**Product: hand-cranked table can opener for catering kitchens**

**Who and why**
- Canteens and hotel kitchens open up to 50 large cans a day. Household openers wear out, and powered ones are slow to clean.
- We want a hand-powered opener that lives at the edge of a worktop.

**What it must open**
- Round steel cans 80 to 157 mm across, up to 500 mm tall. The usual one is the No. 10 can, 157 mm across and 178 mm high.
- Rim seams 1.0 to 1.5 mm thick, with dents and side seams.
- A No. 10 can in 8 turns or fewer.

**Effort and loads**
- A tough seam resists with up to 400 N at the can's rim. Turning must then take no more than 50 N at the handle.
- The first push through the lid: 250 N at most.

**Where it goes**
- Worktops 20 to 50 mm thick. No drilling; fitted and removed by hand. It must not shift on a wet top.
- Footprint on the worktop: 280 x 130 mm at most.
- The handle stays within 200 mm of its turning axis.
- Nothing hangs more than 700 mm below the worktop's surface.
- Mass: 2.5 kg at most.

**Cleaning and upkeep**
- Everything that touches the opened can comes away without tools, for washing in hot detergent.
- Materials in contact with food comply with EC 1935/2004.
- Kitchen staff can change the blade with a screwdriver.

**Business**
- 4,000 a year.
- Factory cost: EUR 50 at most.
- We are a catering-hardware maker. Assembly is by hand at the bench, with a small press. Tooling must pay back within 12,000 openers.

## Design

**What a tough can does to the opener**

I grip the rim between a toothed wheel outside and a fixed knife inside. Turning the wheel drives the can past the knife. A fixed knife is one flat piece that staff can change; a rolling cutter would need its own bearing.

A No. 10 rim is 157 × π = 493 mm long. Eight turns ask for a wheel of at least 20 mm. A large wheel costs effort: on a 155 mm crank, a 40 mm wheel needs 400 × 20 / 155 = 52 N. I choose 25.2 mm over the teeth. That gives 79 mm a turn, 5.0 N m on the crank and 33 N at the knob before friction. With a 46 mm knob the crank sweeps 178 mm.

**Reaching a 500 mm can**

The head must rise above tall cans, yet come off for washing. A fixed post on the worktop would stand over half a metre high all day. Instead the head sits on a bar that slides down through the base, in front of the worktop's edge.

The knife's point is 9 mm above the deck when the head is down and the knife open, so a 500 mm can needs 491 mm of lift. The bar allows 565 mm before it leaves the lower guide. At rest it ends 619 mm below the worktop's surface.

A square bar carries the cranking torque without a key. I use 20 mm stainless tube with a 1.2 mm wall. A solid bar would weigh about 2.0 kg against 0.43 kg, and take the whole opener past the 2.5 kg limit. With a 500 mm can, 33 N at the knob acts about 600 mm above the collar: 20 N m, or about 50 MPa at the tube's corners. An acetal collar in the deck and an acetal liner below it guide the bar at two places 67 mm apart, with 0.4 mm of clearance.

**Staying put without holes**

Suction feet don't suit wet or wooden tops, and dead weight breaks the mass limit. So a screw clamp squeezes the worktop against the base's flange. The screw stands 69 mm from the bar, under the worktop. At worst the knob's 33 N acts 155 + 69 mm from it, which is 7.4 N m. The flange's sides lie 50 mm from the screw's axis. As bare steel, at a wet friction of 0.15, they would hold 0.15 × 1000 × 50 mm = 7.5 N m, and bearing friction would use up that margin. So 2 mm thick silicone edge trim is pushed onto both sides. Wet trim could slide off, so two spring pins hold each strip; they end above the rubber that lies on the worktop. For the 50 N allowed at the handle, or 50 × 224 mm = 11.2 N m, its wet friction must reach 0.15 × 11.2 / 7.5 = 0.224, on worktop and flange alike. I expect about 0.3, which holds 0.3 × 1000 × 50 mm = 15 N m. The pad turns on its screw and adds little. An M6 screw gives 1000 N for about 1000 × 6 mm × 0.2 = 1.2 N m, a firm pinch.

The screw runs in a plate welded into a U of 6.5 mm rod, whose legs plug into a sleeve under the base. Each leg carries 500 N at 58 mm from its support: 29 N m, or about 1080 MPa. Mild steel would fold, so the rod is 42CrMo4, hardened and tempered to about 45 HRC. The sleeve's flange reaches out over the screw, so that the two front studs pull in line with it.

**Letting the rim in, then gripping it**

A fixed gap can't suit seams from 1.0 to 1.5 mm as well as dents. A separate locking lever would add a piece and a hand movement. I let the crank do both jobs. It folds about a rivet across the top of the arbor, and its hub is a cam: 11 mm from the rivet underneath, 14 mm at the back. Raising the crank pushes an acetal bushing down onto the fork of a rocking holder, which swings the knife away from the wheel. Folding it level lets a spring close the knife. The cam's rounded corner stands 15.4 mm out, so the crank stays in either position.

The spring is fitted 4.5 mm short of its free length at 72 N/mm, which gives 324 N. On a 1.5 mm seam it gives about 390 N, and the knife grips with 390 × 42 / 36.5 = 450 N. The teeth push the knife off with an estimated 210 to 260 N at full drag, so a soft spring would let them skid.

**Keeping the head down**

Nothing locks the bar's height. The wheel's teeth therefore slant at 28 degrees and draw the rim up against two hardened pins: 400 × tan 28° = 213 N. The same pins end the first push, with the point of the open knife about 14 mm under them.

**Washing and wear**

Head, bar and the welded stub between them are 304. Knife, holder and wheel are hardened 420. The clamp's screw and pad are nickel-plated, because hot detergent strips zinc.

The arbor is held on both sides of the wheel. While cranking, the lower bush sees about 290 N from the wheel and up to 150 N from the hand's side push, or 7 MPa on 6 × 10 mm, so pressed-in acetal bushes do the work of ball bearings at a fraction of the cost. They can be renewed.

**Making 4,000 a year**

- Head and holder are investment castings. Milling the head's deep cavity from a block would spend the cost target on machine time. The head's three round seats are bored in one set-up.
- Sleeve and crank are die-cast A380, powder-coated; the cost of their tools is spread over 12,000 openers. Both need draft and even walls.
- Knob, bushing, collar and liner are injection-moulded, with draft and walls near 2 to 3 mm.
- The base is drawn from a 2 mm laser-cut blank, so it has leaning walls and generous radii. The pad is pressed.
- Arbor and knob stud are turned; the wheel is turned, hobbed and hardened.
- Knife, nut plate and flat washers are laser-cut. The knife is ground after hardening.
- The bar is sawn from stock tube. Clamp arm and screw are bent from rod; the spring is coiled with ground ends.

**Bought parts**

Studs, flange nuts, spring pins, rim pins, semi-tubular rivets, bushes, knife screws with their lock washers, edge trim cut to length and punched for its pins, and the bar's end plug are standard.

**Order of assembly**

1. Weld bar to head; press in plug, rim pins and bushes.
2. Screw the knife to its holder.
3. Put spring and washer in the head, hold them down with a punch through the top bore, slide in the holder and set its rivet.
4. Peen the knob's stud into the crank; rivet the arbor to the crank.
5. Lay wheel and washer in their slot, drop in the bushing between its two wear washers, and screw the arbor into the wheel. Cranking tightens this thread.
6. Weld, harden, plate and bake the clamp arm with its plate; run in the screw and peen its tip over the pad.
7. Clinch the studs into the base; push the trim onto its flange and pin it; add collar, liner, sleeve and nuts; pin in the arm. Drop in the column.

**Check against the brief**

- Cans 80 to 157 mm across: met. The largest ends 170 mm from the bar's axis, and the flat deck runs to 187. At 80 mm the seam curves about 0.55 mm across the knife's width at that height, and the knife's edges are relieved by 0.7.
- Height 500 mm: met, 574.
- Seams 1.0 to 1.5 mm: met. The knife closes to 13.3 − 12.6 = 0.7 mm from the teeth and opens to 3.3 mm on paper, an estimated 2.7 once play is taken up. Dents and side seams: to be tested.
- Turns: met, 6.2 of 8.
- Turning effort: 33 N plus the friction of the bearings and of the rim on its pins, which has to be worked out against the limit of 50 N; to be tested.
- First push of 250 N: to be tested.
- Worktops 20 to 50 mm: the clamp fits them, as it closes past 20 and opens to 64. Tops over 40 mm meet the arm's step and stop up to about 25 mm short of the sleeve. The screw then pulls only 20 mm behind their edge: 1000 N × 20 mm = 20 N m, no more than the 33 N at the knob tips with on a 500 mm can. So tops over 40 mm are not met: the arm's legs, and the sleeve's foot that holds them, must sit about 10 mm lower, to clear 50 mm.
- No drilling, fitted by hand: met, with a clamp that fingers turn.
- Grip on a wet top: to be tested. The edge trim needs a wet friction of 0.224; I expect about 0.3, but grease may lower it.
- Footprint: met, 246 × 114 of 280 × 130 mm. Sweep: met, 178 of 200. Below the worktop: met, 619 of 700. Mass: met as drawn, about 2.2 of 2.5 kg; the changes named here will add to it.
- Washing without tools: met. Head and bar pull out together; the base and its collar, which the can also touches, come away once the clamp is undone by hand.
- EC 1935/2004: to be tested.
- Blade change: met, two screws from the front.
- 50 cans a day: wear to be tested.
- Assembly by hand with a small press: not shown; the force that clinches the studs has to be worked out.
- Cost and tooling payback: not costed; to be worked out against EUR 50 and 12,000 openers before release. Cast head, plain bushes and bought fasteners serve them.

Weak spots, which I accept where I name no change:
- The clamp arm works at about 1080 MPa of some 1300, and from about 1.4 N m on the screw it starts to take a set. A strong hand can pass that, so the screw's torque must be limited to it.
- The sleeve's throat is estimated at 156 MPa against a yield of 160; it must be tested. The 1.4 N m that the arm bears would make that 156 × 1.4 / 1.2 = 182 MPa, and a cracked sleeve drops the opener, so the ribs there must be thicker, by an amount still to be worked out.
- The stiff spring makes raising the crank take an estimated 28 N.
- The cast cam's corner will wear. Its life at 50 cans a day has to be worked out; if it is too short, the cam needs a hard steel insert.
- The column falls freely and can mark the collar. Its knife can also come down on a hand that is placing a can, so the sleeve needs a sprung brake that holds the bar at any height, even wet and greasy; its force has to be worked out, as it adds to the first push. The model that follows lacks this brake, the thicker throat, the lower arm legs and the limit on the screw's torque, and I can't release it without them.
- With no can in place, the knife rests on the wheel washer's edge.

design.py (build123d, millimetres) builds the pieces and their assembly, and ends with product, the parts list, where each made piece names the folder of its shop programs. Its other words: bodies: what moves as one, the first standing still; joins: how the copies of a body hold; joints: a tree, each at 0 in the pose drawn; holds_by: the pair that keeps a setting, or hand, or load; stops: copies that meet at the end of a range; followers: pushed along until they touch; springs: their two ends; order: each copy with the way it comes from, and how far; show: about six seconds of the product at work; stands: false if it is held, hung or bolted down; mounted: what a wall, door or bench holds; comes_out: pulls right out; yearly: how many are made in a year; spec: the ratings, loads, sizes and flows of such a product. Part 1 of 2:

FILE: design.py
"""Clamp-on bench can opener. Heights are measured from the deck, the top of the base; x = 0 is the arbor's axis."""
from math import acos, cos, degrees, pi, radians, tan

from build123d import *


ON = (Align.CENTER, Align.CENTER, Align.MIN)
UNDER = (Align.CENTER, Align.CENTER, Align.MAX)
DRAFT = 1
SLOPE = tan(radians(DRAFT))

# Bar, square to the base
BAR, BAR_R, BAR_LENGTH, PLUG_H = 20, 2, 627, 1.5
BAR_WALL = 1.2
GUIDE = BAR + 0.4

# Base
BASE_T, BASE_H, BASE_X, BASE_WALL_ANGLE = 2, 14, 82, 8
PAN_L, PAN_CORNER, PAN_EDGE, PAN_ROOT, FLANGE, FLANGE_CORNER = 226, 22, 7, 3, 10, 12
PAN_W = 90
TRIM_T, TRIM_W, TRIM_L = 2, 7, PAN_L + 2 * (FLANGE - FLANGE_CORNER)  # rubber on the flange's straight sides, for grip on a wet top
TRIM_PIN_D, TRIM_PIN_HOLE, TRIM_PIN_X, TRIM_PIN_Y = 2, 2.4, 100, PAN_W / 2 + FLANGE - TRIM_W / 2  # spring pins through the trim's upper lip and the flange
TRIM_PINS = [(BASE_X + x, y) for x in (-TRIM_PIN_X, TRIM_PIN_X) for y in (-TRIM_PIN_Y, TRIM_PIN_Y)]

# Clamp; its screw stands square to the base
ROD = 6.5
ROD_Z, ROD_BEND, STEP_X, STEP_H, CLAMP_X = -59.5, 11, 46.5, 32, 69
ROD_Y, ROD_END, ROD_LEAD, SEAT_END, ROD_SEAT, ROD_CORED = 18, -12.5, 1, -13, 6.8, 4.9
LOCK_D, LOCK_L, LOCK_X, LOCK_HOLE, LOCK_EXIT = 2, 12, -7, 2.8, -46  # spring pins ISO 8752 through boss and leg; a punch drives them on and out
PLATE_T, PLATE_BACK, PLATE_Z = 6, 13, ROD_Z - STEP_H - 0.5
PLATE_R = ROD_Y - ROD / 2 - 0.2
SCREW_D, SCREW_PITCH, SCREW_THREAD, SCREW_SHANK = 6, 1, 73, 74  # ISO metric M6; worktops to 40 thick go home to the ribs, those to 64 as far as the arm's step
LOOP_R, LOOP_NECK, LOOP_SWEEP, LOOP_TURN = 10, 8, 290, -70
NECK_ANGLE = degrees(acos(LOOP_NECK / (LOOP_NECK + LOOP_R)))
TIP_D, TIP_L, TIP_HEAD_D, TIP_HEAD_H = 4, 2.4, 6, 1.2
PAD_D, PAD_T, PAD_H, PAD_FLOOR, PAD_LIP, PAD_HOLE, PAD_Z = 25, 2, 6, 9, 20, 4.3, -79

# Sleeve; its flange reaches out over the clamp screw, so that the front studs take the screw's force in line
SLEEVE_BACK, SLEEVE_FRONT, SLEEVE_BOTTOM, SLEEVE_TAPER, SLEEVE_CORNERS = -17.5, 21, -68, 2.5, (5, 9)
SLEEVE_HALF, SLEEVE_WALL, SLEEVE_FLOOR, LEDGE_T = 17.8, 2.6, 6, 2
MOUNT_BACK, MOUNT_FRONT, MOUNT_W, MOUNT_T, MOUNT_DRAFT = -20, 80, 74, 4.8, 0.6
WEB_YS, WEB_ROOT, WEB_TIP = (-13.5, -5, 5, 13.5), (10, 4.5, -13.6), (MOUNT_FRONT - 3, 2.2, -9)  # ribs under the flange: x, width, bottom
WEB_FILLET = 4  # in the throat of the clamp, where those ribs meet the body
BOSS_DEPTH = ROD_Z - SLEEVE_BOTTOM  # the bosses reach down to the sleeve's foot, as the legs bear on their undersides
BOSS_ROWS = [(-16.5, 5.6, 8, 6.5), (-12, 6.6, 12, BOSS_DEPTH), (0, 6.8, 12.5, BOSS_DEPTH), (11, 6.6, 12, BOSS_DEPTH)]  # x, radius, height of the blend, depth
BOSS_ROOT, BOSS_TUCK = 7, 3.5
RIB_Y, RIB_FRONT, RIB_BOTTOM = 5, 23.5, -31
RIB_T = 4  # nearly as wide as the ribs under the flange, whose pull it takes
STUD_D, STUD_PITCH, STUD_L, STUD_HOLE, STUD_XS, STUD_Y, NUT_H = 5, 0.8, 12, 5.8, (-12, CLAMP_X), 30, 5
STUDS = [(x, y) for x in STUD_XS for y in (-STUD_Y, STUD_Y)]

# The bar's two bearings: the collar in the base, and the liner on which it stands
COLLAR, COLLAR_H, COLLAR_R = 25.5, 1.5, 3  # a can that is pushed against the collar stands just clear of the teeth
COLLAR_FLANGE, COLLAR_FLANGE_T, COLLAR_LEAD, COLLAR_FLOAT = 28.5, 2, 0.5, 0.4
LINER_WALL, GUIDE_DRAFT, GUIDE_PLAY = 2.1, 0.55, 0.1
LINER, LINER_Z = GUIDE + 2 * LINER_WALL, SLEEVE_BOTTOM + LEDGE_T
COLLAR_Z = -BASE_T - COLLAR_FLOAT - COLLAR_FLANGE_T

# Head: band on top, body, cheeks round the wheel, foot on the bar
HEAD_TOP, BAND_Z, BODY_Z, FOOT_Z, EAR_Z = 73.5, 52, 31.5, 18.5, 26.2
BAND_R, BAND_FRONT, BODY_BACK, BODY_CORNER, GUSSET_X, EAR_FRONT = 20, 49, -15.3, 11.5, 43.5, 22.5
FOOT_BACK, FOOT_FRONT, FOOT_FACET, CHEEK_BACK = -16, 12, -2.5, -10.5
RAMP_H = 8  # the foot's front rises from the bar's face as a ramp, which leads the can's rim up to the wheel
BODY_HALF, CHEEK_HALF, FOOT_HALF = 17, 19, 13
ROOM_HALF, ROOM_BACK, ROOM_CORNER, ROOF_Z, FLOOR_Z, FLOOR_FRONT = 14, -9.5, 6, 69, 30, 12
STUB_L, SPIGOT, SPIGOT_L = 8, BAR - 2 * BAR_WALL - 0.4, 16  # the stub has the bar's section and keeps the weld away from the foot
BORE = 27
BORE_Z, BORE_STOCK = 60, 0.4
PIVOT_X, PIVOT_Z, PIVOT_D = 42, 58, 5
RIM_PIN_D, RIM_PIN_Z = 3, 24.5
RIM_PIN_L, RIM_PIN_X, RIM_PIN_Y, RIVET_PLAY, PIVOT_PLAY = 20, 1.5, 16.5, 0.1, 0.2

# Drive
WHEEL_Z, WHEEL_H = 15.5, 9
WHEEL_LEAD, WHEEL_LEAD_H = 1, 2  # a cone under the teeth lets the rim pass
MODULE, TEETH, HELIX, FLANK = 0.7, 30, 28, 25  # the slant pulls the head down as much as the knife's edge lifts it
THINNING, TOOTH_LAND, TOOTH_ROOT = 0.33, 0.05, 1.52  # the teeth are hobbed thin, to a keen tip
PITCH_D = MODULE * TEETH / cos(radians(HELIX))
WHEEL_D = PITCH_D + 2 * MODULE
DISC_D, DISC_T, DISC_HOLE, END_PLAY = 26.6, 2, 8.2, 0.4  # wheel washer
SHOULDER_Z = WHEEL_Z + WHEEL_H + DISC_T
ARBOR_D, JOURNAL_L, PILOT_D, PILOT_L, RUN = 12, 12, 6, 10, 0.08
BEARING_L, BEARING_WALL, THRUST_D, THRUST_T = 10, 1, 12, 1  # plain bushes in the sizes of ISO 3547; the wheel runs on the lower one's flange
BEARING_TIGHT = 0.07  # the journal's bush is so much larger than its H7 seat, and stays tight in the cold; its bore is drawn as fitted
JOURNAL_SEAT, PILOT_SEAT = ARBOR_D + 2 * BEARING_WALL, PILOT_D + 2 * BEARING_WALL
SLOT_Z0, SLOT_Z1 = WHEEL_Z - THRUST_T, SHOULDER_Z + END_PLAY
POST_D, POST_TOP = 16.8, SLOT_Z1 + BEARING_L  # it holds the journal's bush and centres the spring
THREAD_D, THREAD_PITCH, WHEEL_MOUTH = 8, 1.25, 8.6  # ISO metric M8
PILOT_HOLE_Z = WHEEL_Z - PILOT_L - 2
DRAIN_D, DRAIN_Z = 3, PILOT_HOLE_Z + 1.6  # from the pilot's seat to the back

# Knife holder and knife
LOBE_R, LOBE_Z, NECK_T, HUB_R, HOLDER_HALF, FORK_W, FORK_END = 4, 64, 4.5, 6, 13.5, ARBOR_D + 1, 9
LEG_FRONT, LEG_STEP, LEG_STEP_Z, LEG_BOTTOM = 25, 23, 28.5, 24
KNIFE_X, KNIFE_T, KNIFE_TIP, KNIFE_SHOULDER = DISC_D / 2, 3, 11, 24
KNIFE_W, KNIFE_TOP, KNIFE_BEVEL, KNIFE_LAND = 14, 50, 30, 0.2
KNIFE_RELIEF, RELIEF_ANGLE = 0.7, 15  # it keeps the edges off the seam, down to cans of 70
KNIFE_GRINDS = [(KNIFE_RELIEF + KNIFE_LAND, KNIFE_BEVEL), (KNIFE_RELIEF, -RELIEF_ANGLE)]  # height at the edge, angle
LEG_W, GROOVE_W, GROOVE_H = 19, KNIFE_W + 0.3, 2.5  # the groove's lips take the cutting force
KNIFE_SCREW_Z = 35
KNIFE_SCREW_D, KNIFE_THREAD, KNIFE_SCREW_L, KNIFE_HOLE, KNIFE_SCREW_PITCH, WAVE_T = 4, 0.7, 12, 4.5, 9.5, 0.5
KNIFE_HOLES = [(0, 0), (0, KNIFE_SCREW_PITCH)]
KNIFE_POINT = [(x, z - KNIFE_SCREW_Z) for x, z in ((-KNIFE_W / 2, KNIFE_SHOULDER), (0, KNIFE_TIP), (KNIFE_W / 2, KNIFE_SHOULDER))]
WASHER_D, WASHER_HOLE, WASHER_T = 25, ARBOR_D + 0.5, 2  # spring washer
WASHER_Z = LOBE_Z - LOBE_R - WASHER_T
SPRING_D, SPRING_WIRE, SPRING_COILS, SPRING_FREE, SPRING_FITTED = 25.2, 4, 3.25, 32.5, WASHER_Z - FLOOR_Z  # 72 N/mm, 325 N as fitted: 450 N on a seam of 1.5

# Crank, about its rivet; its ears are the cam
CRANK_Z, CRANK_R, CRANK_PIN, CAM_LOW, CAM_HIGH, CAM_CORNER = 94.5, 155, 6, 11, 14, 6
CRANK_TOP, HUB_FRONT, ARM_T, ARM_DROP, ARM_BEND, EYE_R, CRANK_EDGE = 16.5, 15.5, 12, 17, (24.5, 105), 10.5, 1.5
CROWN_Z, CROWN_STEP = 11.5, 0.7  # the hub's top is stepped in
HUB_HALF, ARM_HALF, CRANK_WALL, CRANK_SLOT, CORE_DRAFT = 12, 7.5, 4, ARBOR_D + 0.3, 2
STOP_WALL, STOP_PLAY, EYE_T, EYE_POCKET = 6.5, 0.15, 6.8, 13.5
HEEL_X, HEEL_RISE = 4.5, 1  # a hand that leans on the crank takes up the arbor's end play, and no more
EYE_Z = CRANK_TOP - ARM_DROP
CRANK_LOW, CRANK_END = EYE_Z - ARM_T - 1, CRANK_R + 3 * EYE_R
BUSH_D = BORE - 0.25
WEAR_D, WEAR_T = 26.5, 1  # hard washers at both ends of the bushing take the cam and the fork
BUSH_BORE, BUSH_WALL, BUSH_Z = ARBOR_D + 0.2, 2.5, LOBE_Z + LOBE_R + WEAR_T
BUSH_H = CRANK_Z - CAM_LOW - WEAR_T - BUSH_Z
GATE_AT, GATE_DIMPLE, GATE_SINK = (BUSH_D + BUSH_BORE) / 4, 4, 1.2  # the bushing's gate is sunk in its top, under the washer and away from the head's bore

# Knob
KNOB_R, KNOB_H, KNOB_RIM, KNOB_CROWN, STEM_R, STEM_TOP_R = 23, 42, 25.5, 8.5, 8, 10
KNOB_WALL, KNOB_SEAT, KNOB_PLAY, KNOB_FLOAT = 3, 37.5, 0.15, 0.6
AXLE_D, AXLE_HEAD_D, AXLE_HEAD_H, AXLE_CHAMFER, TAIL_D, TAIL_HEAD_D, TAIL_HEAD_H = 11, 15, 3, 0.8, 8, 11, 2
AXLE_L = KNOB_SEAT + KNOB_FLOAT

DECK = PLUG_H + BAR_LENGTH + STUB_L - COLLAR_H


def corners_at(sketch, x):
    return sketch.vertices().filter_by_position(Axis.X, x - 0.01, x + 0.01)


def head_casting():
    with BuildPart() as head:
        with BuildSketch(Plane.XY.offset(BAND_Z)):
            Circle(BAND_R)
            Rectangle(BAND_FRONT, 2 * BAND_R, align=(Align.MIN, Align.CENTER))
        extrude(amount=HEAD_TOP - BAND_Z)
        fillet(head.edges().filter_by(Axis.Y).group_by(Axis.X)[-1], 3.5)
        fillet(head.edges().filter_by(lambda e: e.bounding_box().size.Y < BAND_R or e.center().X < 0).filter_by(lambda e: e.bounding_box().size.X > 1), 1.2)
        with BuildPart() as body:
            with BuildSketch(Plane.XZ):
                Polygon((BODY_BACK, FLOOR_Z), (EAR_FRONT, FLOOR_Z), (EAR_FRONT, BODY_Z), (GUSSET_X, BAND_Z), (BODY_BACK, BAND_Z), align=None)
            extrude(amount=BODY_HALF, both=True)
            fillet(body.edges().filter_by(Axis.Z).group_by(Axis.X)[0], BODY_CORNER)
        fillet(head.edges().filter_by(lambda e: abs(e.center().Z - BAND_Z) < 0.01 and abs(e.center().Y) < BODY_HALF + 0.1 and BODY_BACK - 0.1 < e.center().X < EAR_FRONT), 1)
        with BuildPart() as foot:  # with the cheeks and their ears
            with BuildSketch(Plane.XZ) as side:
                Polygon((FOOT_BACK, COLLAR_H), (BAR / 2, COLLAR_H), (FOOT_FRONT, COLLAR_H + RAMP_H), (FOOT_FRONT, EAR_Z),
                        (EAR_FRONT, EAR_Z), (EAR_FRONT, BODY_Z), (FOOT_BACK, BODY_Z), align=None)
                fillet(corners_at(side, EAR_FRONT).sort_by(Axis.Y)[0], 1.5)
            extrude(amount=CHEEK_HALF, both=True)
            with BuildSketch():
                Polygon((FOOT_BACK, CHEEK_HALF), (FOOT_BACK, FOOT_HALF + 0.5), (FOOT_FACET, CHEEK_HALF), align=None)
                mirror(about=Plane.XZ)
            extrude(amount=BODY_Z, mode=Mode.SUBTRACT)
            fillet(foot.edges().filter_by(Axis.Z).filter_by_position(Axis.X, FOOT_BACK, 0), 6)
            chamfer(foot.faces().sort_by(Axis.Z)[-1].edges().filter_by(lambda e: FOOT_BACK < e.center().X < EAR_FRONT - 1), 1)
            with BuildSketch(Plane.YZ):
                Polygon((FOOT_HALF, COLLAR_H), (CHEEK_HALF, COLLAR_H), (CHEEK_HALF, FOOT_Z), align=None)
                mirror(about=Plane.YZ)
            extrude(amount=EAR_FRONT, both=True, mode=Mode.SUBTRACT)
        with BuildSketch(Plane.XY.offset(COLLAR_H)):
            RectangleRounded(BAR, BAR, BAR_R)
        extrude(amount=-STUB_L)
        with BuildSketch(Plane.XY.offset(COLLAR_H - STUB_L)):
            RectangleRounded(SPIGOT, SPIGOT, 1.5)
        extrude(amount=-SPIGOT_L)
        chamfer(head.faces().sort_by(Axis.Z)[0].edges(), 1)
        add(head_room(), mode=Mode.SUBTRACT)
        with Locations((0, 0, FLOOR_Z)):
            Cylinder(BORE / 2 - BORE_STOCK, HEAD_TOP, align=ON, mode=Mode.SUBTRACT)
            Cylinder(POST_D / 2, POST_TOP - FLOOR_Z, align=ON)
        with Locations((0, 0, SLOT_Z1)):
            Cylinder(JOURNAL_SEAT / 2 - BORE_STOCK, BEARING_L, align=ON, mode=Mode.SUBTRACT)
    return head.part


def head_room():
    """The room for spring and holder, open to the front, and the wheel slot under its floor."""
    with BuildPart(mode=Mode.PRIVATE) as room:
        with BuildSketch(Pos(ROOM_BACK, 0, FLOOR_Z)) as plan:
            Rectangle(BAND_FRONT - ROOM_BACK, 2 * ROOM_HALF, align=(Align.MIN, Align.CENTER))
            fillet(corners_at(plan, 0), ROOM_CORNER)
        extrude(amount=ROOF_Z - FLOOR_Z)
        fillet(room.edges().filter_by(Plane.XY).filter_by_position(Axis.X, ROOM_BACK - 1, BAND_FRONT - 1), 1)
        with BuildSketch(Plane.XZ):
            Polygon((FOOT_BACK, SLOT_Z0), (BAND_FRONT, SLOT_Z0), (BAND_FRONT, FLOOR_Z), (FLOOR_FRONT, FLOOR_Z), (FLOOR_FRONT, SLOT_Z1), (FOOT_BACK, SLOT_Z1), align=None)
        extrude(amount=ROOM_HALF, both=True)
        with Locations((CHEEK_BACK, 0, SLOT_Z0)):
            Box(BAND_R, 2 * BAND_R, SLOT_Z1 - SLOT_Z0, align=(Align.MAX, Align.CENTER, Align.MIN))
    return room.part


def make_head():
    with BuildPart() as head:
        add(head_casting())
        for d, z in (BORE, BORE_Z), (JOURNAL_SEAT, SLOT_Z0), (PILOT_SEAT, PILOT_HOLE_Z):
            with Locations((0, 0, z)):
                Cylinder(d / 2, HEAD_TOP, align=ON, mode=Mode.SUBTRACT)
        with Locations(Plane.XZ * Pos(PIVOT_X, PIVOT_Z)):
            Hole((PIVOT_D + RIVET_PLAY) / 2)
        with BuildSketch(Plane.YZ.offset(RIM_PIN_X - 1)):
            with Locations((-RIM_PIN_Y, RIM_PIN_Z), (RIM_PIN_Y, RIM_PIN_Z)):
                Circle(RIM_PIN_D / 2)
        extrude(amount=RIM_PIN_L, mode=Mode.SUBTRACT)
        with BuildSketch(Plane.YZ * Pos(0, DRAIN_Z)):
            Circle(DRAIN_D / 2)
        extrude(amount=FOOT_BACK, mode=Mode.SUBTRACT)
    return head.part


def make_bar():
    with BuildPart() as bar:
        with BuildSketch():
            RectangleRounded(BAR, BAR, BAR_R)
            RectangleRounded(BAR - 2 * BAR_WALL, BAR - 2 * BAR_WALL, BAR_R - BAR_WALL, mode=Mode.SUBTRACT)
        extrude(amount=BAR_LENGTH)
    return bar.part


def holder_casting():
    """A bell crank: fork round the arbor, leg for the knife. Its origin is the pivot."""
    top, under, seat = LOBE_Z + NECK_T / 2, LOBE_Z - NECK_T / 2, KNIFE_X + KNIFE_T
    with BuildPart() as holder:
        with BuildSketch(Plane.XZ * Pos(-PIVOT_X, -PIVOT_Z)) as side:
            Polygon((0, under), (KNIFE_X, under), (KNIFE_X, KNIFE_TOP), (LEG_FRONT, KNIFE_TOP), (PIVOT_X, PIVOT_Z - HUB_R + 1), (PIVOT_X, PIVOT_Z + HUB_R - 1), (KNIFE_X, top), (0, top), align=None)
            fillet(corners_at(side, KNIFE_X).sort_by(Axis.Y)[1], 1.5)
            with Locations((0, LOBE_Z)):
                Circle(LOBE_R)
            with Locations((PIVOT_X, PIVOT_Z)):
                Circle(HUB_R)
        extrude(amount=HOLDER_HALF, both=True)
        with BuildSketch(Plane.YZ.offset(seat - PIVOT_X) * Pos(0, -PIVOT_Z)) as leg:
            Polygon((0, LEG_BOTTOM), (LEG_W / 2, LEG_BOTTOM), (LEG_W / 2, KNIFE_TOP), (0, KNIFE_TOP), align=None)
            fillet(corners_at(leg, LEG_W / 2).sort_by(Axis.Y)[0], 1.5)
            mirror(about=Plane.YZ)
        extrude(amount=LEG_FRONT - seat)
        with Locations((LEG_STEP - PIVOT_X, 0, LEG_STEP_Z - PIVOT_Z)):
            Box(LEG_W, LEG_W, LEG_W, align=(Align.MIN, Align.CENTER, Align.MAX), mode=Mode.SUBTRACT)
        with BuildSketch(Plane.YZ.offset(seat - PIVOT_X) * Pos(0, LEG_STEP_Z - PIVOT_Z)):
            Rectangle(LEG_W, KNIFE_TOP - LEG_STEP_Z, align=(Align.CENTER, Align.MIN))
            Rectangle(GROOVE_W, KNIFE_TOP - LEG_STEP_Z, align=(Align.CENTER, Align.MIN), mode=Mode.SUBTRACT)
        extrude(amount=-GROOVE_H)
        add(fork_gap(), mode=Mode.SUBTRACT)
    return holder.part


def fork_gap():
    with BuildPart(mode=Mode.PRIVATE) as gap:
        with BuildSketch(Pos(-PIVOT_X, 0, LOBE_Z - PIVOT_Z)):
            RectangleRounded(2 * FORK_END, FORK_W, 4)
        extrude(amount=LOBE_R + 1, both=True)
    return gap.part


def make_holder():
    with BuildPart() as holder:
        add(holder_casting())
        with Locations(Plane.XZ):
            Hole((PIVOT_D + PIVOT_PLAY) / 2)
        with Locations(Plane.YZ * Pos(0, KNIFE_SCREW_Z - PIVOT_Z)), Locations(*KNIFE_HOLES):
            Hole(KNIFE_HOLE / 2)
    return holder.part


def knife_blank():
    """Its top end bears on the holder's shoulder."""
    top = KNIFE_TOP - KNIFE_SCREW_Z
    with BuildPart() as knife:
        with BuildSketch() as outline:
            Polygon(*KNIFE_POINT, (KNIFE_W / 2, top), (-KNIFE_W / 2, top), align=None)
            fillet(outline.vertices().group_by(Axis.Y)[-1], 1)
        extrude(amount=KNIFE_T)
    return knife.part


def make_knife():
    """Tapped for its two screws. The point is bevelled toward the lid and relieved toward the seam, which rides on the flat between."""
    with BuildPart() as knife:
        add(knife_blank())
        for a, b in zip(KNIFE_POINT, KNIFE_POINT[1:]):
            for z, angle in KNIFE_GRINDS:
                edge = Plane((*a, z), x_dir=Vector(b) - Vector(a), z_dir=(0, 0, 1))
                split(bisect_by=Plane(edge.location * Rot(X=angle)), keep=Keep.BOTTOM if angle > 0 else Keep.TOP)
        with Locations(*KNIFE_HOLES):
            Hole(KNIFE_SCREW_D / 2)
    return knife.part

def make_arbor():
    """Its origin is the shoulder; the round top lets the crank swing over it."""
    r, journal, thread, pilot = ARBOR_D / 2, (ARBOR_D - RUN) / 2, THREAD_D / 2, (PILOT_D - RUN) / 2
    top, step = CRANK_Z - SHOULDER_Z, WHEEL_Z - SHOULDER_Z
    with BuildPart() as arbor:
        with BuildSketch(Plane.XZ):
            with BuildLine():
                Polyline((0, top + r), (0, step - PILOT_L), (pilot - 0.5, step - PILOT_L), (pilot, step - PILOT_L + 0.5), (pilot, step), (thread, step + thread - pilot),
                         (thread, 0), (journal, 0), (journal, JOURNAL_L), (r, JOURNAL_L + 0.5), (r, top))
                CenterArc((0, top), r, 0, 90)
            make_face()
        revolve(axis=Axis.Z)
        with Locations(Plane.XZ * Pos(0, top)):
            Hole((CRANK_PIN + RIVET_PLAY) / 2)
    return arbor.part

def make_wheel():
    """Keen teeth bite the rim; their right-hand slant draws it up against the rim pins."""
    widths = [(PITCH_D / 2 - 1.25 * MODULE, TOOTH_ROOT), (PITCH_D / 2, pi * PITCH_D / TEETH / 2 - THINNING), (WHEEL_D / 2, TOOTH_LAND)]
    flank = [(r, degrees(width / 2 / r)) for r, width in widths]
    tooth = [(r, -a) for r, a in flank] + flank[::-1]
    twist = degrees(2 * WHEEL_H * tan(radians(HELIX)) / PITCH_D)
    with BuildSketch() as teeth:
        Polygon(*[Vector(r, 0).rotate(Axis.Z, a + k * 360 / TEETH - twist / 2) for k in range(TEETH) for r, a in tooth], align=None)
    with BuildPart() as wheel:
        add(Solid.extrude_linear_with_rotation(teeth.face(), (0, 0, 0), (0, 0, WHEEL_H), twist))
        with BuildSketch(Plane.XZ):
            Polygon((WHEEL_D / 2 - WHEEL_LEAD, 0), (WHEEL_D / 2 + WHEEL_LEAD, 0), (WHEEL_D / 2 + WHEEL_LEAD, 2 * WHEEL_LEAD_H), align=None)
        revolve(axis=Axis.Z, mode=Mode.SUBTRACT)
        with Locations((0, 0, WHEEL_H)):
            CounterSinkHole(THREAD_D / 2, WHEEL_MOUTH / 2, counter_sink_angle=90)
    return wheel.part


def make_ring(outer, bore, height):
    with BuildPart() as ring:
        Cylinder(outer / 2, height, align=ON)
        Hole(bore / 2)
    return ring.part


def make_wheel_washer():
    return make_ring(DISC_D, DISC_HOLE, DISC_T)


def make_spring_washer():
    return make_ring(WASHER_D, WASHER_HOLE, WASHER_T)


def make_wear_washer():
    return make_ring(WEAR_D, WASHER_HOLE, WEAR_T)


def make_spring():
    """Hard-drawn stainless wire with closed and ground ends, drawn as a tube"""
    return make_ring(SPRING_D, SPRING_D - 2 * SPRING_WIRE, SPRING_FITTED)


def make_bushing():
    """Cored by a ring groove from below; both walls stand on the washer."""
    lean, outer, bore = BUSH_H * SLOPE * 0.55, BUSH_D / 2, BUSH_BORE / 2
    with BuildPart() as bushing:
        with BuildSketch(Plane.XZ) as section:
            Polygon((bore + lean, 0), (bore + BUSH_WALL, 0), (bore + BUSH_WALL + lean, BUSH_H - 3), (outer - BUSH_WALL + 0.2 - lean, BUSH_H - 3),
                    (outer - BUSH_WALL + 0.2, 0), (outer, 0), (outer - lean, BUSH_H), (bore, BUSH_H), align=None)
            fillet(section.vertices().group_by(Axis.Y)[1] + section.vertices().group_by(Axis.Y)[2], 0.6)
        revolve(axis=Axis.Z)
        with Locations((GATE_AT, 0, BUSH_H)):
            Cone(0, GATE_DIMPLE / 2, GATE_SINK, align=UNDER, mode=Mode.SUBTRACT)
    return bushing.part


def arm_line(z):
    """The arm's S-curve, starting level at height z."""
    start, end = ARM_BEND
    with BuildLine(mode=Mode.PRIVATE) as line:
        upper = TangentArc((start, z), ((start + end) / 2, z - ARM_DROP / 2), tangent=(1, 0))
        TangentArc(upper @ 1, (end, z - ARM_DROP), tangent=upper % 1)
        Line((end, z - ARM_DROP), (CRANK_END, z - ARM_DROP))
    return line.wire()


def crank_side():
    under = CRANK_TOP - ARM_T
    with BuildSketch(Plane.XZ, mode=Mode.PRIVATE) as side:
        with BuildLine():
            add([arm_line(CRANK_TOP), arm_line(under)])
            Line((CRANK_END, EYE_Z), (CRANK_END, EYE_Z - ARM_T))
            FilletPolyline((ARM_BEND[0], CRANK_TOP), (-CAM_HIGH + (CRANK_TOP + CAM_LOW) * SLOPE, CRANK_TOP), (-CAM_HIGH, -CAM_LOW), (HEEL_X, -CAM_LOW),
                           (HUB_FRONT - 0.5, HEEL_RISE - CAM_LOW), (HUB_FRONT, under), (ARM_BEND[0], under), radius=[2.5, CAM_CORNER, 20, 2, 8.5])
        make_face()
    return side.sketch


def crank_blank():
    """The crank's outside, drafted upward from its underside."""
    half = HUB_HALF - (CRANK_LOW + CRANK_PIN) * SLOPE
    with BuildPart(mode=Mode.PRIVATE) as crank:
        extrude(crank_side(), amount=2 * HUB_HALF, both=True)
        with BuildSketch(Plane.XY.offset(CRANK_LOW)) as plan:
            Polygon((-2 * CAM_HIGH, 0), (CRANK_R, 0), (CRANK_R, ARM_HALF), (HUB_HALF, half), (-2 * CAM_HIGH, half), align=None)
            mirror(about=Plane.XZ)
            with Locations((CRANK_R, 0)):
                Circle(EYE_R)
            fillet(plan.vertices().filter_by_position(Axis.X, 0, CRANK_R), 8)
        extrude(amount=CRANK_TOP - CRANK_LOW + 1, taper=DRAFT, mode=Mode.INTERSECT)
        flanks = crank.faces().filter_by(lambda f: 0 < f.normal_at().Z < 0.1 and f.normal_at().X > -0.9).edges()
        fillet([e for e in crank.faces().filter_by(lambda f: f.normal_at().Z > 0.9).edges() if e in flanks], CRANK_EDGE)
        with BuildSketch(Plane.XY.offset(CROWN_Z)):
            Rectangle(4 * CAM_HIGH, 4 * HUB_HALF)
            with Locations((CROWN_STEP - CAM_HIGH + (CROWN_Z + CAM_LOW) * SLOPE, 0)):
                Rectangle(CRANK_R, 2 * (HUB_HALF - (CROWN_Z + CRANK_PIN) * SLOPE - CROWN_STEP), align=(Align.MIN, Align.CENTER), mode=Mode.SUBTRACT)
        extrude(amount=CRANK_TOP, taper=-DRAFT, mode=Mode.SUBTRACT)
    return crank.part


def crank_hollows():
    """Cored from below: the channel in the arm, the slot for the arbor and the pocket in the eye"""
    low, roof, lean = CRANK_LOW, CRANK_TOP - CRANK_WALL, tan(radians(CORE_DRAFT))
    near, end, lip, stop = ARBOR_D / 2 + STOP_WALL, CRANK_R - EYE_R, CRANK_WALL - CAM_HIGH, ARBOR_D / 2 + STOP_PLAY
    with BuildPart(mode=Mode.PRIVATE) as hollows:
        with BuildSketch(Plane.XY.offset(low)) as plan:
            Polygon((near, 0), (end, 0), (end, ARM_HALF - 3), (near, HUB_HALF - 3.5), align=None)
            mirror(about=Plane.XZ)
            fillet(plan.vertices().filter_by(lambda v: abs(v.Y) > 1), 3.5)
        extrude(amount=CRANK_TOP - low, taper=CORE_DRAFT)
        with BuildSketch(Plane.XZ):
            with BuildLine():
                add(arm_line(roof))
                Polyline((ARM_BEND[0], roof), (0, roof), (0, low), (CRANK_END, low), (CRANK_END, roof - ARM_DROP))
            make_face()
        extrude(amount=HUB_HALF, both=True, mode=Mode.INTERSECT)
        fillet(hollows.faces().filter_by(lambda f: f.normal_at().Z > 0.5).edges().filter_by(lambda e: e.bounding_box().size.X > 10), 1.2)
        with BuildPart():  # its front wall stops the crank just below level, the lip at its back stops it upright
            with BuildSketch(Plane.XZ) as slot:
                Polygon((-2 * CAM_HIGH, low), (stop - low * lean, low), (stop - roof * lean, roof), (lip + 0.5, roof), (lip, stop), (-2 * CAM_HIGH, stop), align=None)
                fillet(slot.vertices().group_by(Axis.Y)[-1], 1.5)
            extrude(amount=HUB_HALF, both=True)
            with BuildSketch(Plane.YZ * Pos(0, low)) as across:
                Trapezoid(CRANK_SLOT - 2 * low * lean, roof - low, 90 - CORE_DRAFT, align=(Align.CENTER, Align.MIN))
                fillet(across.vertices().group_by(Axis.Y)[-1], 1)
            extrude(amount=2 * CAM_HIGH, both=True, mode=Mode.INTERSECT)
        with Locations((CRANK_R, 0, low)):
            Cone(EYE_POCKET / 2 + 0.5, EYE_POCKET / 2, EYE_Z - EYE_T - low, align=ON)
        fillet(hollows.edges(Select.LAST).filter_by(GeomType.CIRCLE).sort_by(Axis.Z)[-1], 0.8)
    return hollows.part


def make_crank():
    with BuildPart() as crank:
        add(crank_blank())
        add(crank_hollows(), mode=Mode.SUBTRACT)
        with Locations(Plane.XZ):
            Hole((CRANK_PIN + RIVET_PLAY) / 2)
        with Locations((CRANK_R, 0)):
            Hole((TAIL_D + RIVET_PLAY) / 2)
    return crank.part


def make_knob():
    """A mushroom, hollow under its cap."""
    a, b, bore, head = KNOB_R - KNOB_CROWN, KNOB_H - KNOB_RIM, AXLE_D / 2 + KNOB_PLAY, AXLE_HEAD_D / 2 + KNOB_PLAY
    with BuildPart() as knob:
        with BuildSketch(Plane.XZ) as section:
            with Locations((KNOB_CROWN, KNOB_RIM)):
                Ellipse(a, b)
                Ellipse(a - KNOB_WALL, b - KNOB_WALL, mode=Mode.SUBTRACT)
                Rectangle(KNOB_R, KNOB_H, align=Align.MIN, mode=Mode.INTERSECT)
            with Locations((KNOB_R - KNOB_WALL / 2, KNOB_RIM)):
                Circle(KNOB_WALL / 2)
            Polygon((bore, 0), (STEM_R, 0), (STEM_TOP_R, KNOB_H - 2), (KNOB_CROWN, KNOB_H), (head + 0.1, KNOB_H), (head, KNOB_SEAT), (bore + 0.35, KNOB_SEAT), align=None)
            fillet(section.vertices().sort_by_distance((STEM_TOP_R, KNOB_H - KNOB_WALL))[0], 1)
        revolve(axis=Axis.Z)
    return knob.part


def make_knob_stud(peened=True):
    """Its origin is the shoulder; the tail is peened under the crank's eye."""
    with BuildPart() as stud:
        with Locations((0, 0, AXLE_L)):
            Cylinder(AXLE_HEAD_D / 2, AXLE_HEAD_H, align=ON)
        chamfer(stud.edges().sort_by(Axis.Z)[-1], AXLE_CHAMFER)
        Cylinder(AXLE_D / 2, AXLE_L, align=ON)
        Cylinder(TAIL_D / 2, EYE_T, align=UNDER)
        d = TAIL_HEAD_D if peened else TAIL_D
        with Locations((0, 0, -EYE_T)):
            Cylinder(d / 2, TAIL_HEAD_H * (TAIL_HEAD_D / d) ** 2, align=UNDER)
    return stud.part


def pan_form(inset):
    """All that lies under the base's outer face (inset 0) or inner face (inset BASE_T)."""
    depth = BASE_H - BASE_T
    shrink = inset * tan(radians(45 - BASE_WALL_ANGLE / 2))
    with BuildPart(mode=Mode.PRIVATE) as form:
        with Locations((BASE_X, 0, -depth - inset)):
            Box(PAN_L + 6 * FLANGE, PAN_W + 6 * FLANGE, BASE_H, align=UNDER)
        with BuildSketch(Pos(BASE_X, 0, -depth - inset)):
            RectangleRounded(PAN_L - 2 * shrink, PAN_W - 2 * shrink, PAN_CORNER - shrink)
        extrude(amount=depth, taper=BASE_WALL_ANGLE)
        fillet(form.faces().filter_by(Plane.XY).sort_by(Axis.Z)[1].inner_wires()[0].edges(), PAN_ROOT + inset)
        fillet(form.faces().sort_by(Axis.Z)[-1].edges(), PAN_EDGE - inset)
    return form.part


def make_base():
    with BuildPart() as base:
        with BuildSketch(Pos(BASE_X, 0)):
            RectangleRounded(PAN_L + 2 * FLANGE, PAN_W + 2 * FLANGE, FLANGE_CORNER)
        extrude(amount=BASE_H + 1, both=True)
        add(pan_form(0), mode=Mode.INTERSECT)
        add(pan_form(BASE_T), mode=Mode.SUBTRACT)
        with BuildSketch():
            RectangleRounded(COLLAR + GUIDE_PLAY, COLLAR + GUIDE_PLAY, COLLAR_R)
            with Locations(*STUDS):
                Circle(STUD_D / 2)
        extrude(amount=-BASE_T, mode=Mode.SUBTRACT)
        with BuildSketch(Plane.XY.offset(-BASE_H)), Locations(*TRIM_PINS):
            Circle(TRIM_PIN_D / 2)
        extrude(amount=BASE_T, mode=Mode.SUBTRACT)
    return base.part


def make_collar():
    """The bar's upper bearing and the head's buffer."""
    with BuildPart() as collar:
        with BuildSketch(Plane.XY.offset(COLLAR_Z + COLLAR_FLANGE_T)):
            RectangleRounded(COLLAR_FLANGE, COLLAR_FLANGE, COLLAR_R + 1)
        extrude(amount=-COLLAR_FLANGE_T, taper=DRAFT)
        with BuildSketch(Plane.XY.offset(COLLAR_Z + COLLAR_FLANGE_T)):
            RectangleRounded(COLLAR, COLLAR, COLLAR_R)
        extrude(amount=COLLAR_H - COLLAR_Z - COLLAR_FLANGE_T, taper=DRAFT)
        with BuildSketch(Plane.XY.offset(COLLAR_H)):
            RectangleRounded(GUIDE, GUIDE, BAR_R)
        extrude(amount=COLLAR_Z - COLLAR_H, taper=-GUIDE_DRAFT, mode=Mode.SUBTRACT)
        chamfer(collar.faces().sort_by(Axis.Z)[-1].inner_wires()[0].edges(), COLLAR_LEAD)
    return collar.part


def make_liner():
    """Its narrow end is the bar's lower bearing; its flange centres it in the sleeve."""
    with BuildPart() as liner:
        with BuildSketch(Plane.XY.offset(LINER_Z)):
            RectangleRounded(LINER, LINER, BAR_R + LINER_WALL)
        extrude(amount=COLLAR_Z - LINER_Z, taper=-GUIDE_DRAFT)
        loft([sleeve_plan(z, SLEEVE_WALL + GUIDE_PLAY) for z in (COLLAR_Z - LINER_WALL, COLLAR_Z)], ruled=True)
        with BuildSketch(Plane.XY.offset(LINER_Z)):
            RectangleRounded(GUIDE, GUIDE, BAR_R)
        extrude(amount=COLLAR_Z - LINER_Z, taper=-GUIDE_DRAFT, mode=Mode.SUBTRACT)
    return liner.part


def sleeve_plan(z, inset=0):
    """The sleeve's outline at height z, drafted both ways from x = 0."""
    less = inset + SLEEVE_TAPER * z / SLEEVE_BOTTOM
    back, front, half = SLEEVE_BACK + less, SLEEVE_FRONT - less, SLEEVE_HALF - less
    side = [(back, half + back * SLOPE), (0, half), (front, half - front * SLOPE)]
    with BuildSketch(Plane.XY.offset(z), mode=Mode.PRIVATE) as plan:
        Polygon(*[(x, -y) for x, y in side], *side[::-1], align=None)
        for x, r in zip((back, front), SLEEVE_CORNERS):
            fillet(corners_at(plan, x), r - inset)
    return plan.sketch


def sleeve_room():
    """The hollow, the pocket for the liner and the bar's way through the ledge"""
    floor, pocket, way = SLEEVE_BOTTOM + SLEEVE_FLOOR, LINER + GUIDE_PLAY, GUIDE + 0.7
    with BuildPart(mode=Mode.PRIVATE) as room:
        loft([sleeve_plan(floor, SLEEVE_WALL), sleeve_plan(-BASE_T, SLEEVE_WALL)], ruled=True)
        for z, size, radius in (LINER_Z, pocket, BAR_R + LINER_WALL), (SLEEVE_BOTTOM, way, BAR_R):
            with BuildSketch(Plane.XY.offset(z)):
                RectangleRounded(size, size, radius)
            extrude(amount=floor - z, taper=-CORE_DRAFT)
    return room.part


def sleeve_casting():
    with BuildPart() as sleeve:
        loft([sleeve_plan(SLEEVE_BOTTOM), sleeve_plan(-BASE_T)], ruled=True)
        chamfer(sleeve.faces().sort_by(Axis.Z)[0].edges(), 1.5)
        with BuildPart():  # bosses for the clamp arm's legs
            for x, r, blend, depth in BOSS_ROWS:
                with BuildSketch(Plane.YZ.offset(x) * Pos(ROD_Y, ROD_Z)):
                    with BuildLine():
                        round_side = CenterArc((0, 0), r, 0, 60)
                        up = TangentArc(round_side @ 1, (-3.5, blend), tangent=round_side % 1)
                        under = TangentArc(round_side @ 0, (r - BOSS_TUCK, -depth), tangent=(0, -1))
                        Polyline(up @ 1, (-BOSS_ROOT, blend), (-BOSS_ROOT, -depth), under @ 1)
                    make_face()
            loft(ruled=True)
            mirror(about=Plane.XZ)
        with BuildPart() as flange:  # under the base
            with BuildSketch(Plane.XZ):
                Polygon((MOUNT_BACK, -BASE_T), *[(x, mount_z(x)) for x in (MOUNT_BACK, 0, MOUNT_FRONT)], (MOUNT_FRONT, -BASE_T), align=None)
            extrude(amount=MOUNT_W / 2, both=True)
            with BuildSketch() as plan:
                side = [(x, MOUNT_W / 2 - abs(x) * SLOPE) for x in (MOUNT_BACK, 0, MOUNT_FRONT)]
                Polygon(*[(x, -y) for x, y in side], *side[::-1], align=None)
                fillet(corners_at(plan, MOUNT_BACK) + corners_at(plan, MOUNT_FRONT), 8)
            extrude(amount=-BASE_H, mode=Mode.INTERSECT)
            for y in WEB_YS:
                for x, width, bottom in WEB_ROOT, WEB_TIP:
                    with BuildSketch(Plane.YZ.offset(x) * Pos(y, -BASE_T)):
                        Rectangle(width, -BASE_T - bottom, align=(Align.CENTER, Align.MAX))
                loft()
            fillet([edge for face in flange.faces() for wire in face.inner_wires() for edge in wire.edges()], 1)
        loft([sleeve_plan(mount_z(0) - 1.5, 0.3), sleeve_plan(mount_z(0) + 0.5, -1.5)], ruled=True)  # blend under the flange
        with BuildPart():  # ribs toward the worktop's edge
            with BuildSketch(Plane.XZ):
                root = SLEEVE_FRONT - SLEEVE_WALL
                Polygon((root, -BASE_T), (root, RIB_BOTTOM - 9), (RIB_FRONT - 0.5, RIB_BOTTOM), (RIB_FRONT, -BASE_T), align=None)
            extrude(amount=SLEEVE_HALF, both=True)
            with BuildSketch(), Locations((root, -RIB_Y), (root, RIB_Y)):
                Polygon((0, -RIB_T / 2), (8, 0.2 - RIB_T / 2), (8, RIB_T / 2 - 0.2), (0, RIB_T / 2), align=None)
            extrude(amount=SLEEVE_BOTTOM, mode=Mode.INTERSECT)
        webs = sleeve.faces().filter_by(lambda f: f.normal_at().Z < -0.9 and WEB_ROOT[2] < f.center().Z < WEB_TIP[2])
        fillet([web.edges().filter_by(lambda e: e.bounding_box().max.X < RIB_FRONT).sort_by(Axis.X)[-1] for web in webs], WEB_FILLET)
        add(sleeve_room(), mode=Mode.SUBTRACT)
        with BuildSketch(Plane.YZ.offset(SEAT_END)), Locations((-ROD_Y, ROD_Z), (ROD_Y, ROD_Z)):
            Circle(ROD_CORED / 2)
        extrude(amount=SLEEVE_FRONT - SEAT_END, taper=-1.4, mode=Mode.SUBTRACT)
    return sleeve.part


def make_sleeve():
    with BuildPart() as sleeve:
        add(sleeve_casting())
        with BuildSketch(Plane.YZ.offset(SEAT_END)), Locations((-ROD_Y, ROD_Z), (ROD_Y, ROD_Z)):
            Circle(ROD_SEAT / 2)
        extrude(amount=SLEEVE_FRONT - SEAT_END, mode=Mode.SUBTRACT)
        with BuildSketch(Plane.XY.offset(LOCK_EXIT)), Locations((LOCK_X, -ROD_Y), (LOCK_X, ROD_Y)):
            Circle(LOCK_D / 2)
        extrude(amount=SLEEVE_BOTTOM - LOCK_EXIT, mode=Mode.SUBTRACT)
        with BuildSketch(), Locations(*STUDS):
            Circle(STUD_HOLE / 2)
        extrude(amount=-BASE_H, mode=Mode.SUBTRACT)
    return sleeve.part


def mount_z(x):
    """The drafted underside of the sleeve's flange."""
    return -BASE_T - MOUNT_T + abs(x) * tan(radians(MOUNT_DRAFT))


def make_clamp_arm():
    """A U of rod, stepped down; its origin lies between the legs, on the bar's axis."""
    with BuildPart() as arm:
        with BuildLine() as path:
            for y in -ROD_Y, ROD_Y:
                FilletPolyline((ROD_END, y, 0), (STEP_X, y, 0), (STEP_X, y, -STEP_H), (CLAMP_X, y, -STEP_H), radius=ROD_BEND)
            ThreePointArc((CLAMP_X, -ROD_Y, -STEP_H), (CLAMP_X + ROD_Y, 0, -STEP_H), (CLAMP_X, ROD_Y, -STEP_H))
        with BuildSketch(Plane.YZ.offset(ROD_END) * Pos(-ROD_Y, 0)):
            Circle(ROD / 2)
        sweep(path=path.wire())
        chamfer(arm.edges().group_by(Axis.X)[0], ROD_LEAD)
        with Locations((LOCK_X, -ROD_Y), (LOCK_X, ROD_Y)):
            Hole(LOCK_HOLE / 2)
    return arm.part


def make_nut_plate():
    """It lies in the bow of the clamp arm."""
    with BuildPart() as plate:
        with BuildSketch():
            with BuildLine():
                ThreePointArc((0, -PLATE_R), (PLATE_R, 0), (0, PLATE_R))
                FilletPolyline((0, PLATE_R), (-PLATE_BACK, PLATE_R), (-PLATE_BACK, -PLATE_R), (0, -PLATE_R), radius=2)
            make_face()
        extrude(amount=PLATE_T)
        Hole(SCREW_D / 2)
    return plate.part


def make_clamp_screw(peened=True):
    """Its origin is the shoulder under the pad; the tip is peened over the pad, which stays free."""
    with BuildPart() as screw:
        with BuildLine(Plane.XZ) as path:
            shank = Line((0, 0), (0, -SCREW_SHANK))
            neck = JernArc(shank @ 1, shank % 1, LOOP_NECK, NECK_ANGLE)
            JernArc(neck @ 1, neck % 1, LOOP_R, -LOOP_SWEEP)
        with BuildSketch():
            Circle(SCREW_D / 2)
        sweep(path=path.wire())
        Cylinder(TIP_D / 2, TIP_L, align=ON)
        d = TIP_HEAD_D if peened else TIP_D
        with Locations((0, 0, TIP_L)):
            Cylinder(d / 2, TIP_HEAD_H * (TIP_HEAD_D / d) ** 2, align=ON)
    return screw.part

def dish(d):
    with BuildPart(mode=Mode.PRIVATE) as dished:
        with BuildSketch(Plane.XZ):
            with BuildLine() as middle:
                FilletPolyline((0, PAD_T / 2), (PAD_FLOOR / 2, PAD_T / 2), (PAD_LIP / 2, PAD_H - PAD_T / 2), (d / 2, PAD_H - PAD_T / 2), radius=4)
            trace(line_width=PAD_T)
        revolve(axis=Axis.Z)
    return dished.part


def make_pad():
    with BuildPart() as pad:
        add(dish(PAD_D))
        Hole(PAD_HOLE / 2)
    return pad.part


# Bought parts
def make_plug():
    """The ribs that grip the tube are drawn as one plain face"""
    inner = BAR - 2 * BAR_WALL
    with BuildPart() as plug:
        with BuildSketch():
            RectangleRounded(BAR - 0.2, BAR - 0.2, BAR_R)
        extrude(amount=-PLUG_H)
        fillet(plug.faces().sort_by(Axis.Z)[0].edges(), 1)
        with BuildSketch():
            RectangleRounded(inner, inner, 1)
            RectangleRounded(inner - 4, inner - 4, 1, mode=Mode.SUBTRACT)
        extrude(amount=12)
    return plug.part

def make_bush(bore, flange=0, tight=0):
    with BuildPart() as bush:
        Cylinder((bore + tight) / 2 + BEARING_WALL, BEARING_L, align=UNDER)
        if flange:
            Cylinder(flange / 2, THRUST_T, align=UNDER)
        Hole(bore / 2)
    return bush.part


def make_rivet(d, grip):
    """Semi-tubular, so that the shank doesn't swell in the pivot: only the hollow tail is rolled over"""
    head, height, hollow, roll = 0.875 * d, 0.6 * d, 0.37 * d, 0.75 * d
    with BuildPart() as rivet:
        with BuildSketch(Plane.XZ):
            with BuildLine():
                TangentArc((0, height), (head, 0), tangent=(1, 0))
                Polyline((head, 0), (d / 2, 0), (d / 2, -grip), (roll, -grip))
                TangentArc((roll, -grip), (hollow, -grip), tangent=(0, -1))
                Polyline((hollow, -grip), (hollow, 1 - grip), (0, 2 - grip), (0, height))
            make_face()
        revolve(axis=Axis.Z)
    return rivet.part


def make_pin(d, length):
    with BuildPart() as pin:
        Cylinder(d / 2, length, align=ON)
        chamfer(pin.edges().sort_by(Axis.Z)[-1], 0.1 * d)
    return pin.part


def make_rim_pin():
    """Grooved over half its length; the three ridges are drawn as the hole leaves them."""
    with BuildPart() as pin:
        add(make_pin(RIM_PIN_D, RIM_PIN_L))
        with PolarLocations(RIM_PIN_D / 2 - 0.26, 3, start_angle=90):
            Cylinder(0.3, RIM_PIN_L / 2, align=ON)
    return pin.part


def make_knife_screw():
    with BuildPart() as screw:
        Cylinder(4, 3.1, align=ON)
        fillet(screw.edges().sort_by(Axis.Z)[-1], 1.7)
        Cylinder(KNIFE_SCREW_D / 2, KNIFE_SCREW_L, align=UNDER)
        with BuildSketch(Plane.XY.offset(3.1)):
            Rectangle(4.2, 1)
            Rectangle(1, 4.2)
        extrude(amount=-2, mode=Mode.SUBTRACT)
    return screw.part


def make_lock_nut():
    """DIN 6923; the serrations under its flange are not drawn"""
    with BuildPart() as nut:
        with BuildSketch():
            RegularPolygon(4, 6, major_radius=False)
        extrude(amount=NUT_H)
        Cylinder(5.9, 1, align=ON)
        Hole(STUD_D / 2)
    return nut.part


def make_edge_trim():
    """A U-section that grips the flange; its origin lies on the flange's lower edge."""
    with BuildPart() as trim:
        with BuildSketch(Plane.YZ):
            Polygon((-TRIM_T, -TRIM_T), (TRIM_W, -TRIM_T), (TRIM_W, 0), (0, 0), (0, BASE_T), (TRIM_W, BASE_T),
                    (TRIM_W, BASE_T + TRIM_T), (-TRIM_T, BASE_T + TRIM_T), align=None)
        extrude(amount=TRIM_L / 2, both=True)
        with Locations((-TRIM_PIN_X, TRIM_W / 2, BASE_T), (TRIM_PIN_X, TRIM_W / 2, BASE_T)):
            Cylinder(TRIM_PIN_HOLE / 2, TRIM_T, align=ON, mode=Mode.SUBTRACT)
    return trim.part


if __name__ == "__main__":
    def at(x=0, y=0, z=0):
        return Pos(x, y, DECK + z)

    forward, sideways, down = Plane.YZ.location, Rot(X=90), Rot(X=180)
    stud, nut, lock_pin, trim = make_pin(STUD_D, STUD_L), make_lock_nut(), make_ring(LOCK_D, 1.2, LOCK_L), make_edge_trim()
    trim_pin = make_ring(TRIM_PIN_D, 1.2, BASE_T + TRIM_T)
    rim_pin, wave_washer, screw, wear_washer = make_rim_pin(), make_ring(9, 4.3, WAVE_T), make_knife_screw(), make_wear_washer()
    assembly = Compound(children=[
        at() * make_base(),  # Base
        *[at(BASE_X, y, -BASE_H) * Rot(Z=turn) * trim for y, turn in ((-PAN_W / 2 - FLANGE, 0), (PAN_W / 2 + FLANGE, 180))],  # Edge trim
        *[at(x, y, -BASE_H) * trim_pin for x, y in TRIM_PINS],  # Trim pin
        at() * make_collar(),  # Guide collar
        at() * make_liner(),  # Guide liner
        at() * make_sleeve(),  # Sleeve
        *[at(x, y) * down * stud for x, y in STUDS],  # Base stud
        *[at(x, y, mount_z(abs(x) - STUD_HOLE / 2)) * down * nut for x, y in STUDS],  # Lock nut
        at(z=ROD_Z) * make_clamp_arm(),  # Clamp arm
        *[at(LOCK_X, y, ROD_Z - LOCK_L / 2) * lock_pin for y in (-ROD_Y, ROD_Y)],  # Arm pin
        at(CLAMP_X, 0, PLATE_Z) * make_nut_plate(),  # Nut plate
        at(CLAMP_X, 0, PAD_Z) * Rot(Z=LOOP_TURN) * make_clamp_screw(),  # Clamp screw
        at(CLAMP_X, 0, PAD_Z) * make_pad(),  # Clamp pad
        Pos(0, 0, PLUG_H) * make_bar(),  # Bar
        Pos(0, 0, PLUG_H) * make_plug(),  # End plug
        at() * make_head(),  # Head
        *[at(RIM_PIN_X, y, RIM_PIN_Z) * forward * rim_pin for y in (-RIM_PIN_Y, RIM_PIN_Y)],  # Rim pin
        at(z=WHEEL_Z) * make_bush(PILOT_D, THRUST_D),  # Pilot bush
        at(z=POST_TOP) * make_bush(ARBOR_D, tight=BEARING_TIGHT),  # Journal bush
        at(z=FLOOR_Z) * make_spring(),  # Spring
        at(z=WASHER_Z) * make_spring_washer(),  # Spring washer
        at(PIVOT_X, 0, PIVOT_Z) * make_holder(),  # Knife holder
        at(PIVOT_X, -BAND_R, PIVOT_Z) * sideways * make_rivet(PIVOT_D, 2 * BAND_R),  # Holder rivet
        at(KNIFE_X, 0, KNIFE_SCREW_Z) * forward * make_knife(),  # Knife
        *[at(LEG_FRONT, 0, KNIFE_SCREW_Z + z) * forward * wave_washer for _, z in KNIFE_HOLES],  # Lock washer
        *[at(LEG_FRONT + WAVE_T, 0, KNIFE_SCREW_Z + z) * forward * screw for _, z in KNIFE_HOLES],  # Knife screw
        at(z=WHEEL_Z) * make_wheel(),  # Drive wheel
        at(z=WHEEL_Z + WHEEL_H) * make_wheel_washer(),  # Wheel washer
        at(z=SHOULDER_Z) * make_arbor(),  # Arbor
        at(z=BUSH_Z) * make_bushing(),  # Bushing
        *[at(z=z) * wear_washer for z in (BUSH_Z - WEAR_T, BUSH_Z + BUSH_H)],  # Wear washer
        at(z=CRANK_Z) * make_crank(),  # Crank
        at(0, -HUB_HALF, CRANK_Z) * sideways * make_rivet(CRANK_PIN, 2 * HUB_HALF),  # Crank rivet
        at(CRANK_R, 0, CRANK_Z + EYE_Z) * make_knob_stud(),  # Knob stud
        at(CRANK_R, 0, CRANK_Z + EYE_Z) * make_knob(),  # Knob
    ])


def made(name, material, finish, **more):
    return {name: {"folder": name.lower().replace(" ", "_"), "material": material, "finish": finish, **more}}


def thread(male, d, pitch, z0, z1, at=(0, 0)):
    return {"male": male, "d": d, "pitch": pitch, "from": [*at, z0], "to": [*at, z1]}


def bought(name, size, material, **more):
    return {name: {"bought": size, "material": material, "finish": "stainless steel", **more}}


def copies(name, count):
    return [f"{name}-{k + 1}" for k in range(count)]


def put(names, way=None, travel=40):
    step = {"put": [names] if isinstance(names, str) else names}
    return {**step, "from": way, "travel": travel} if way else step


INOX, HARD, SPRINGY, STEEL = "stainless steel 304", "stainless steel 420", "stainless spring steel 301", "stainless steel"
ALLOY, ACETAL = "alloy steel 42CrMo4", "acetal (POM)"
UP, DOWN, FRONT, BACK, SIDE = [0, 0, 1], [0, 0, -1], [1, 0, 0], [-1, 0, 0], [0, -1, 0]
LIFT, CAM_TRAVEL, CRANK_DROOP = 565, 4.5, -2.7
CLAMP_TURNS = [360 * mm / SCREW_PITCH for mm in (PLATE_Z + PLATE_T - PAD_Z, SCREW_THREAD + PLATE_Z - PAD_Z)]  # it opens until the pad lies on the plate, and shuts until the thread's run-out, which is not drawn

product = {
    "name": "Clamp-on bench can opener",
    "yearly": 4000,
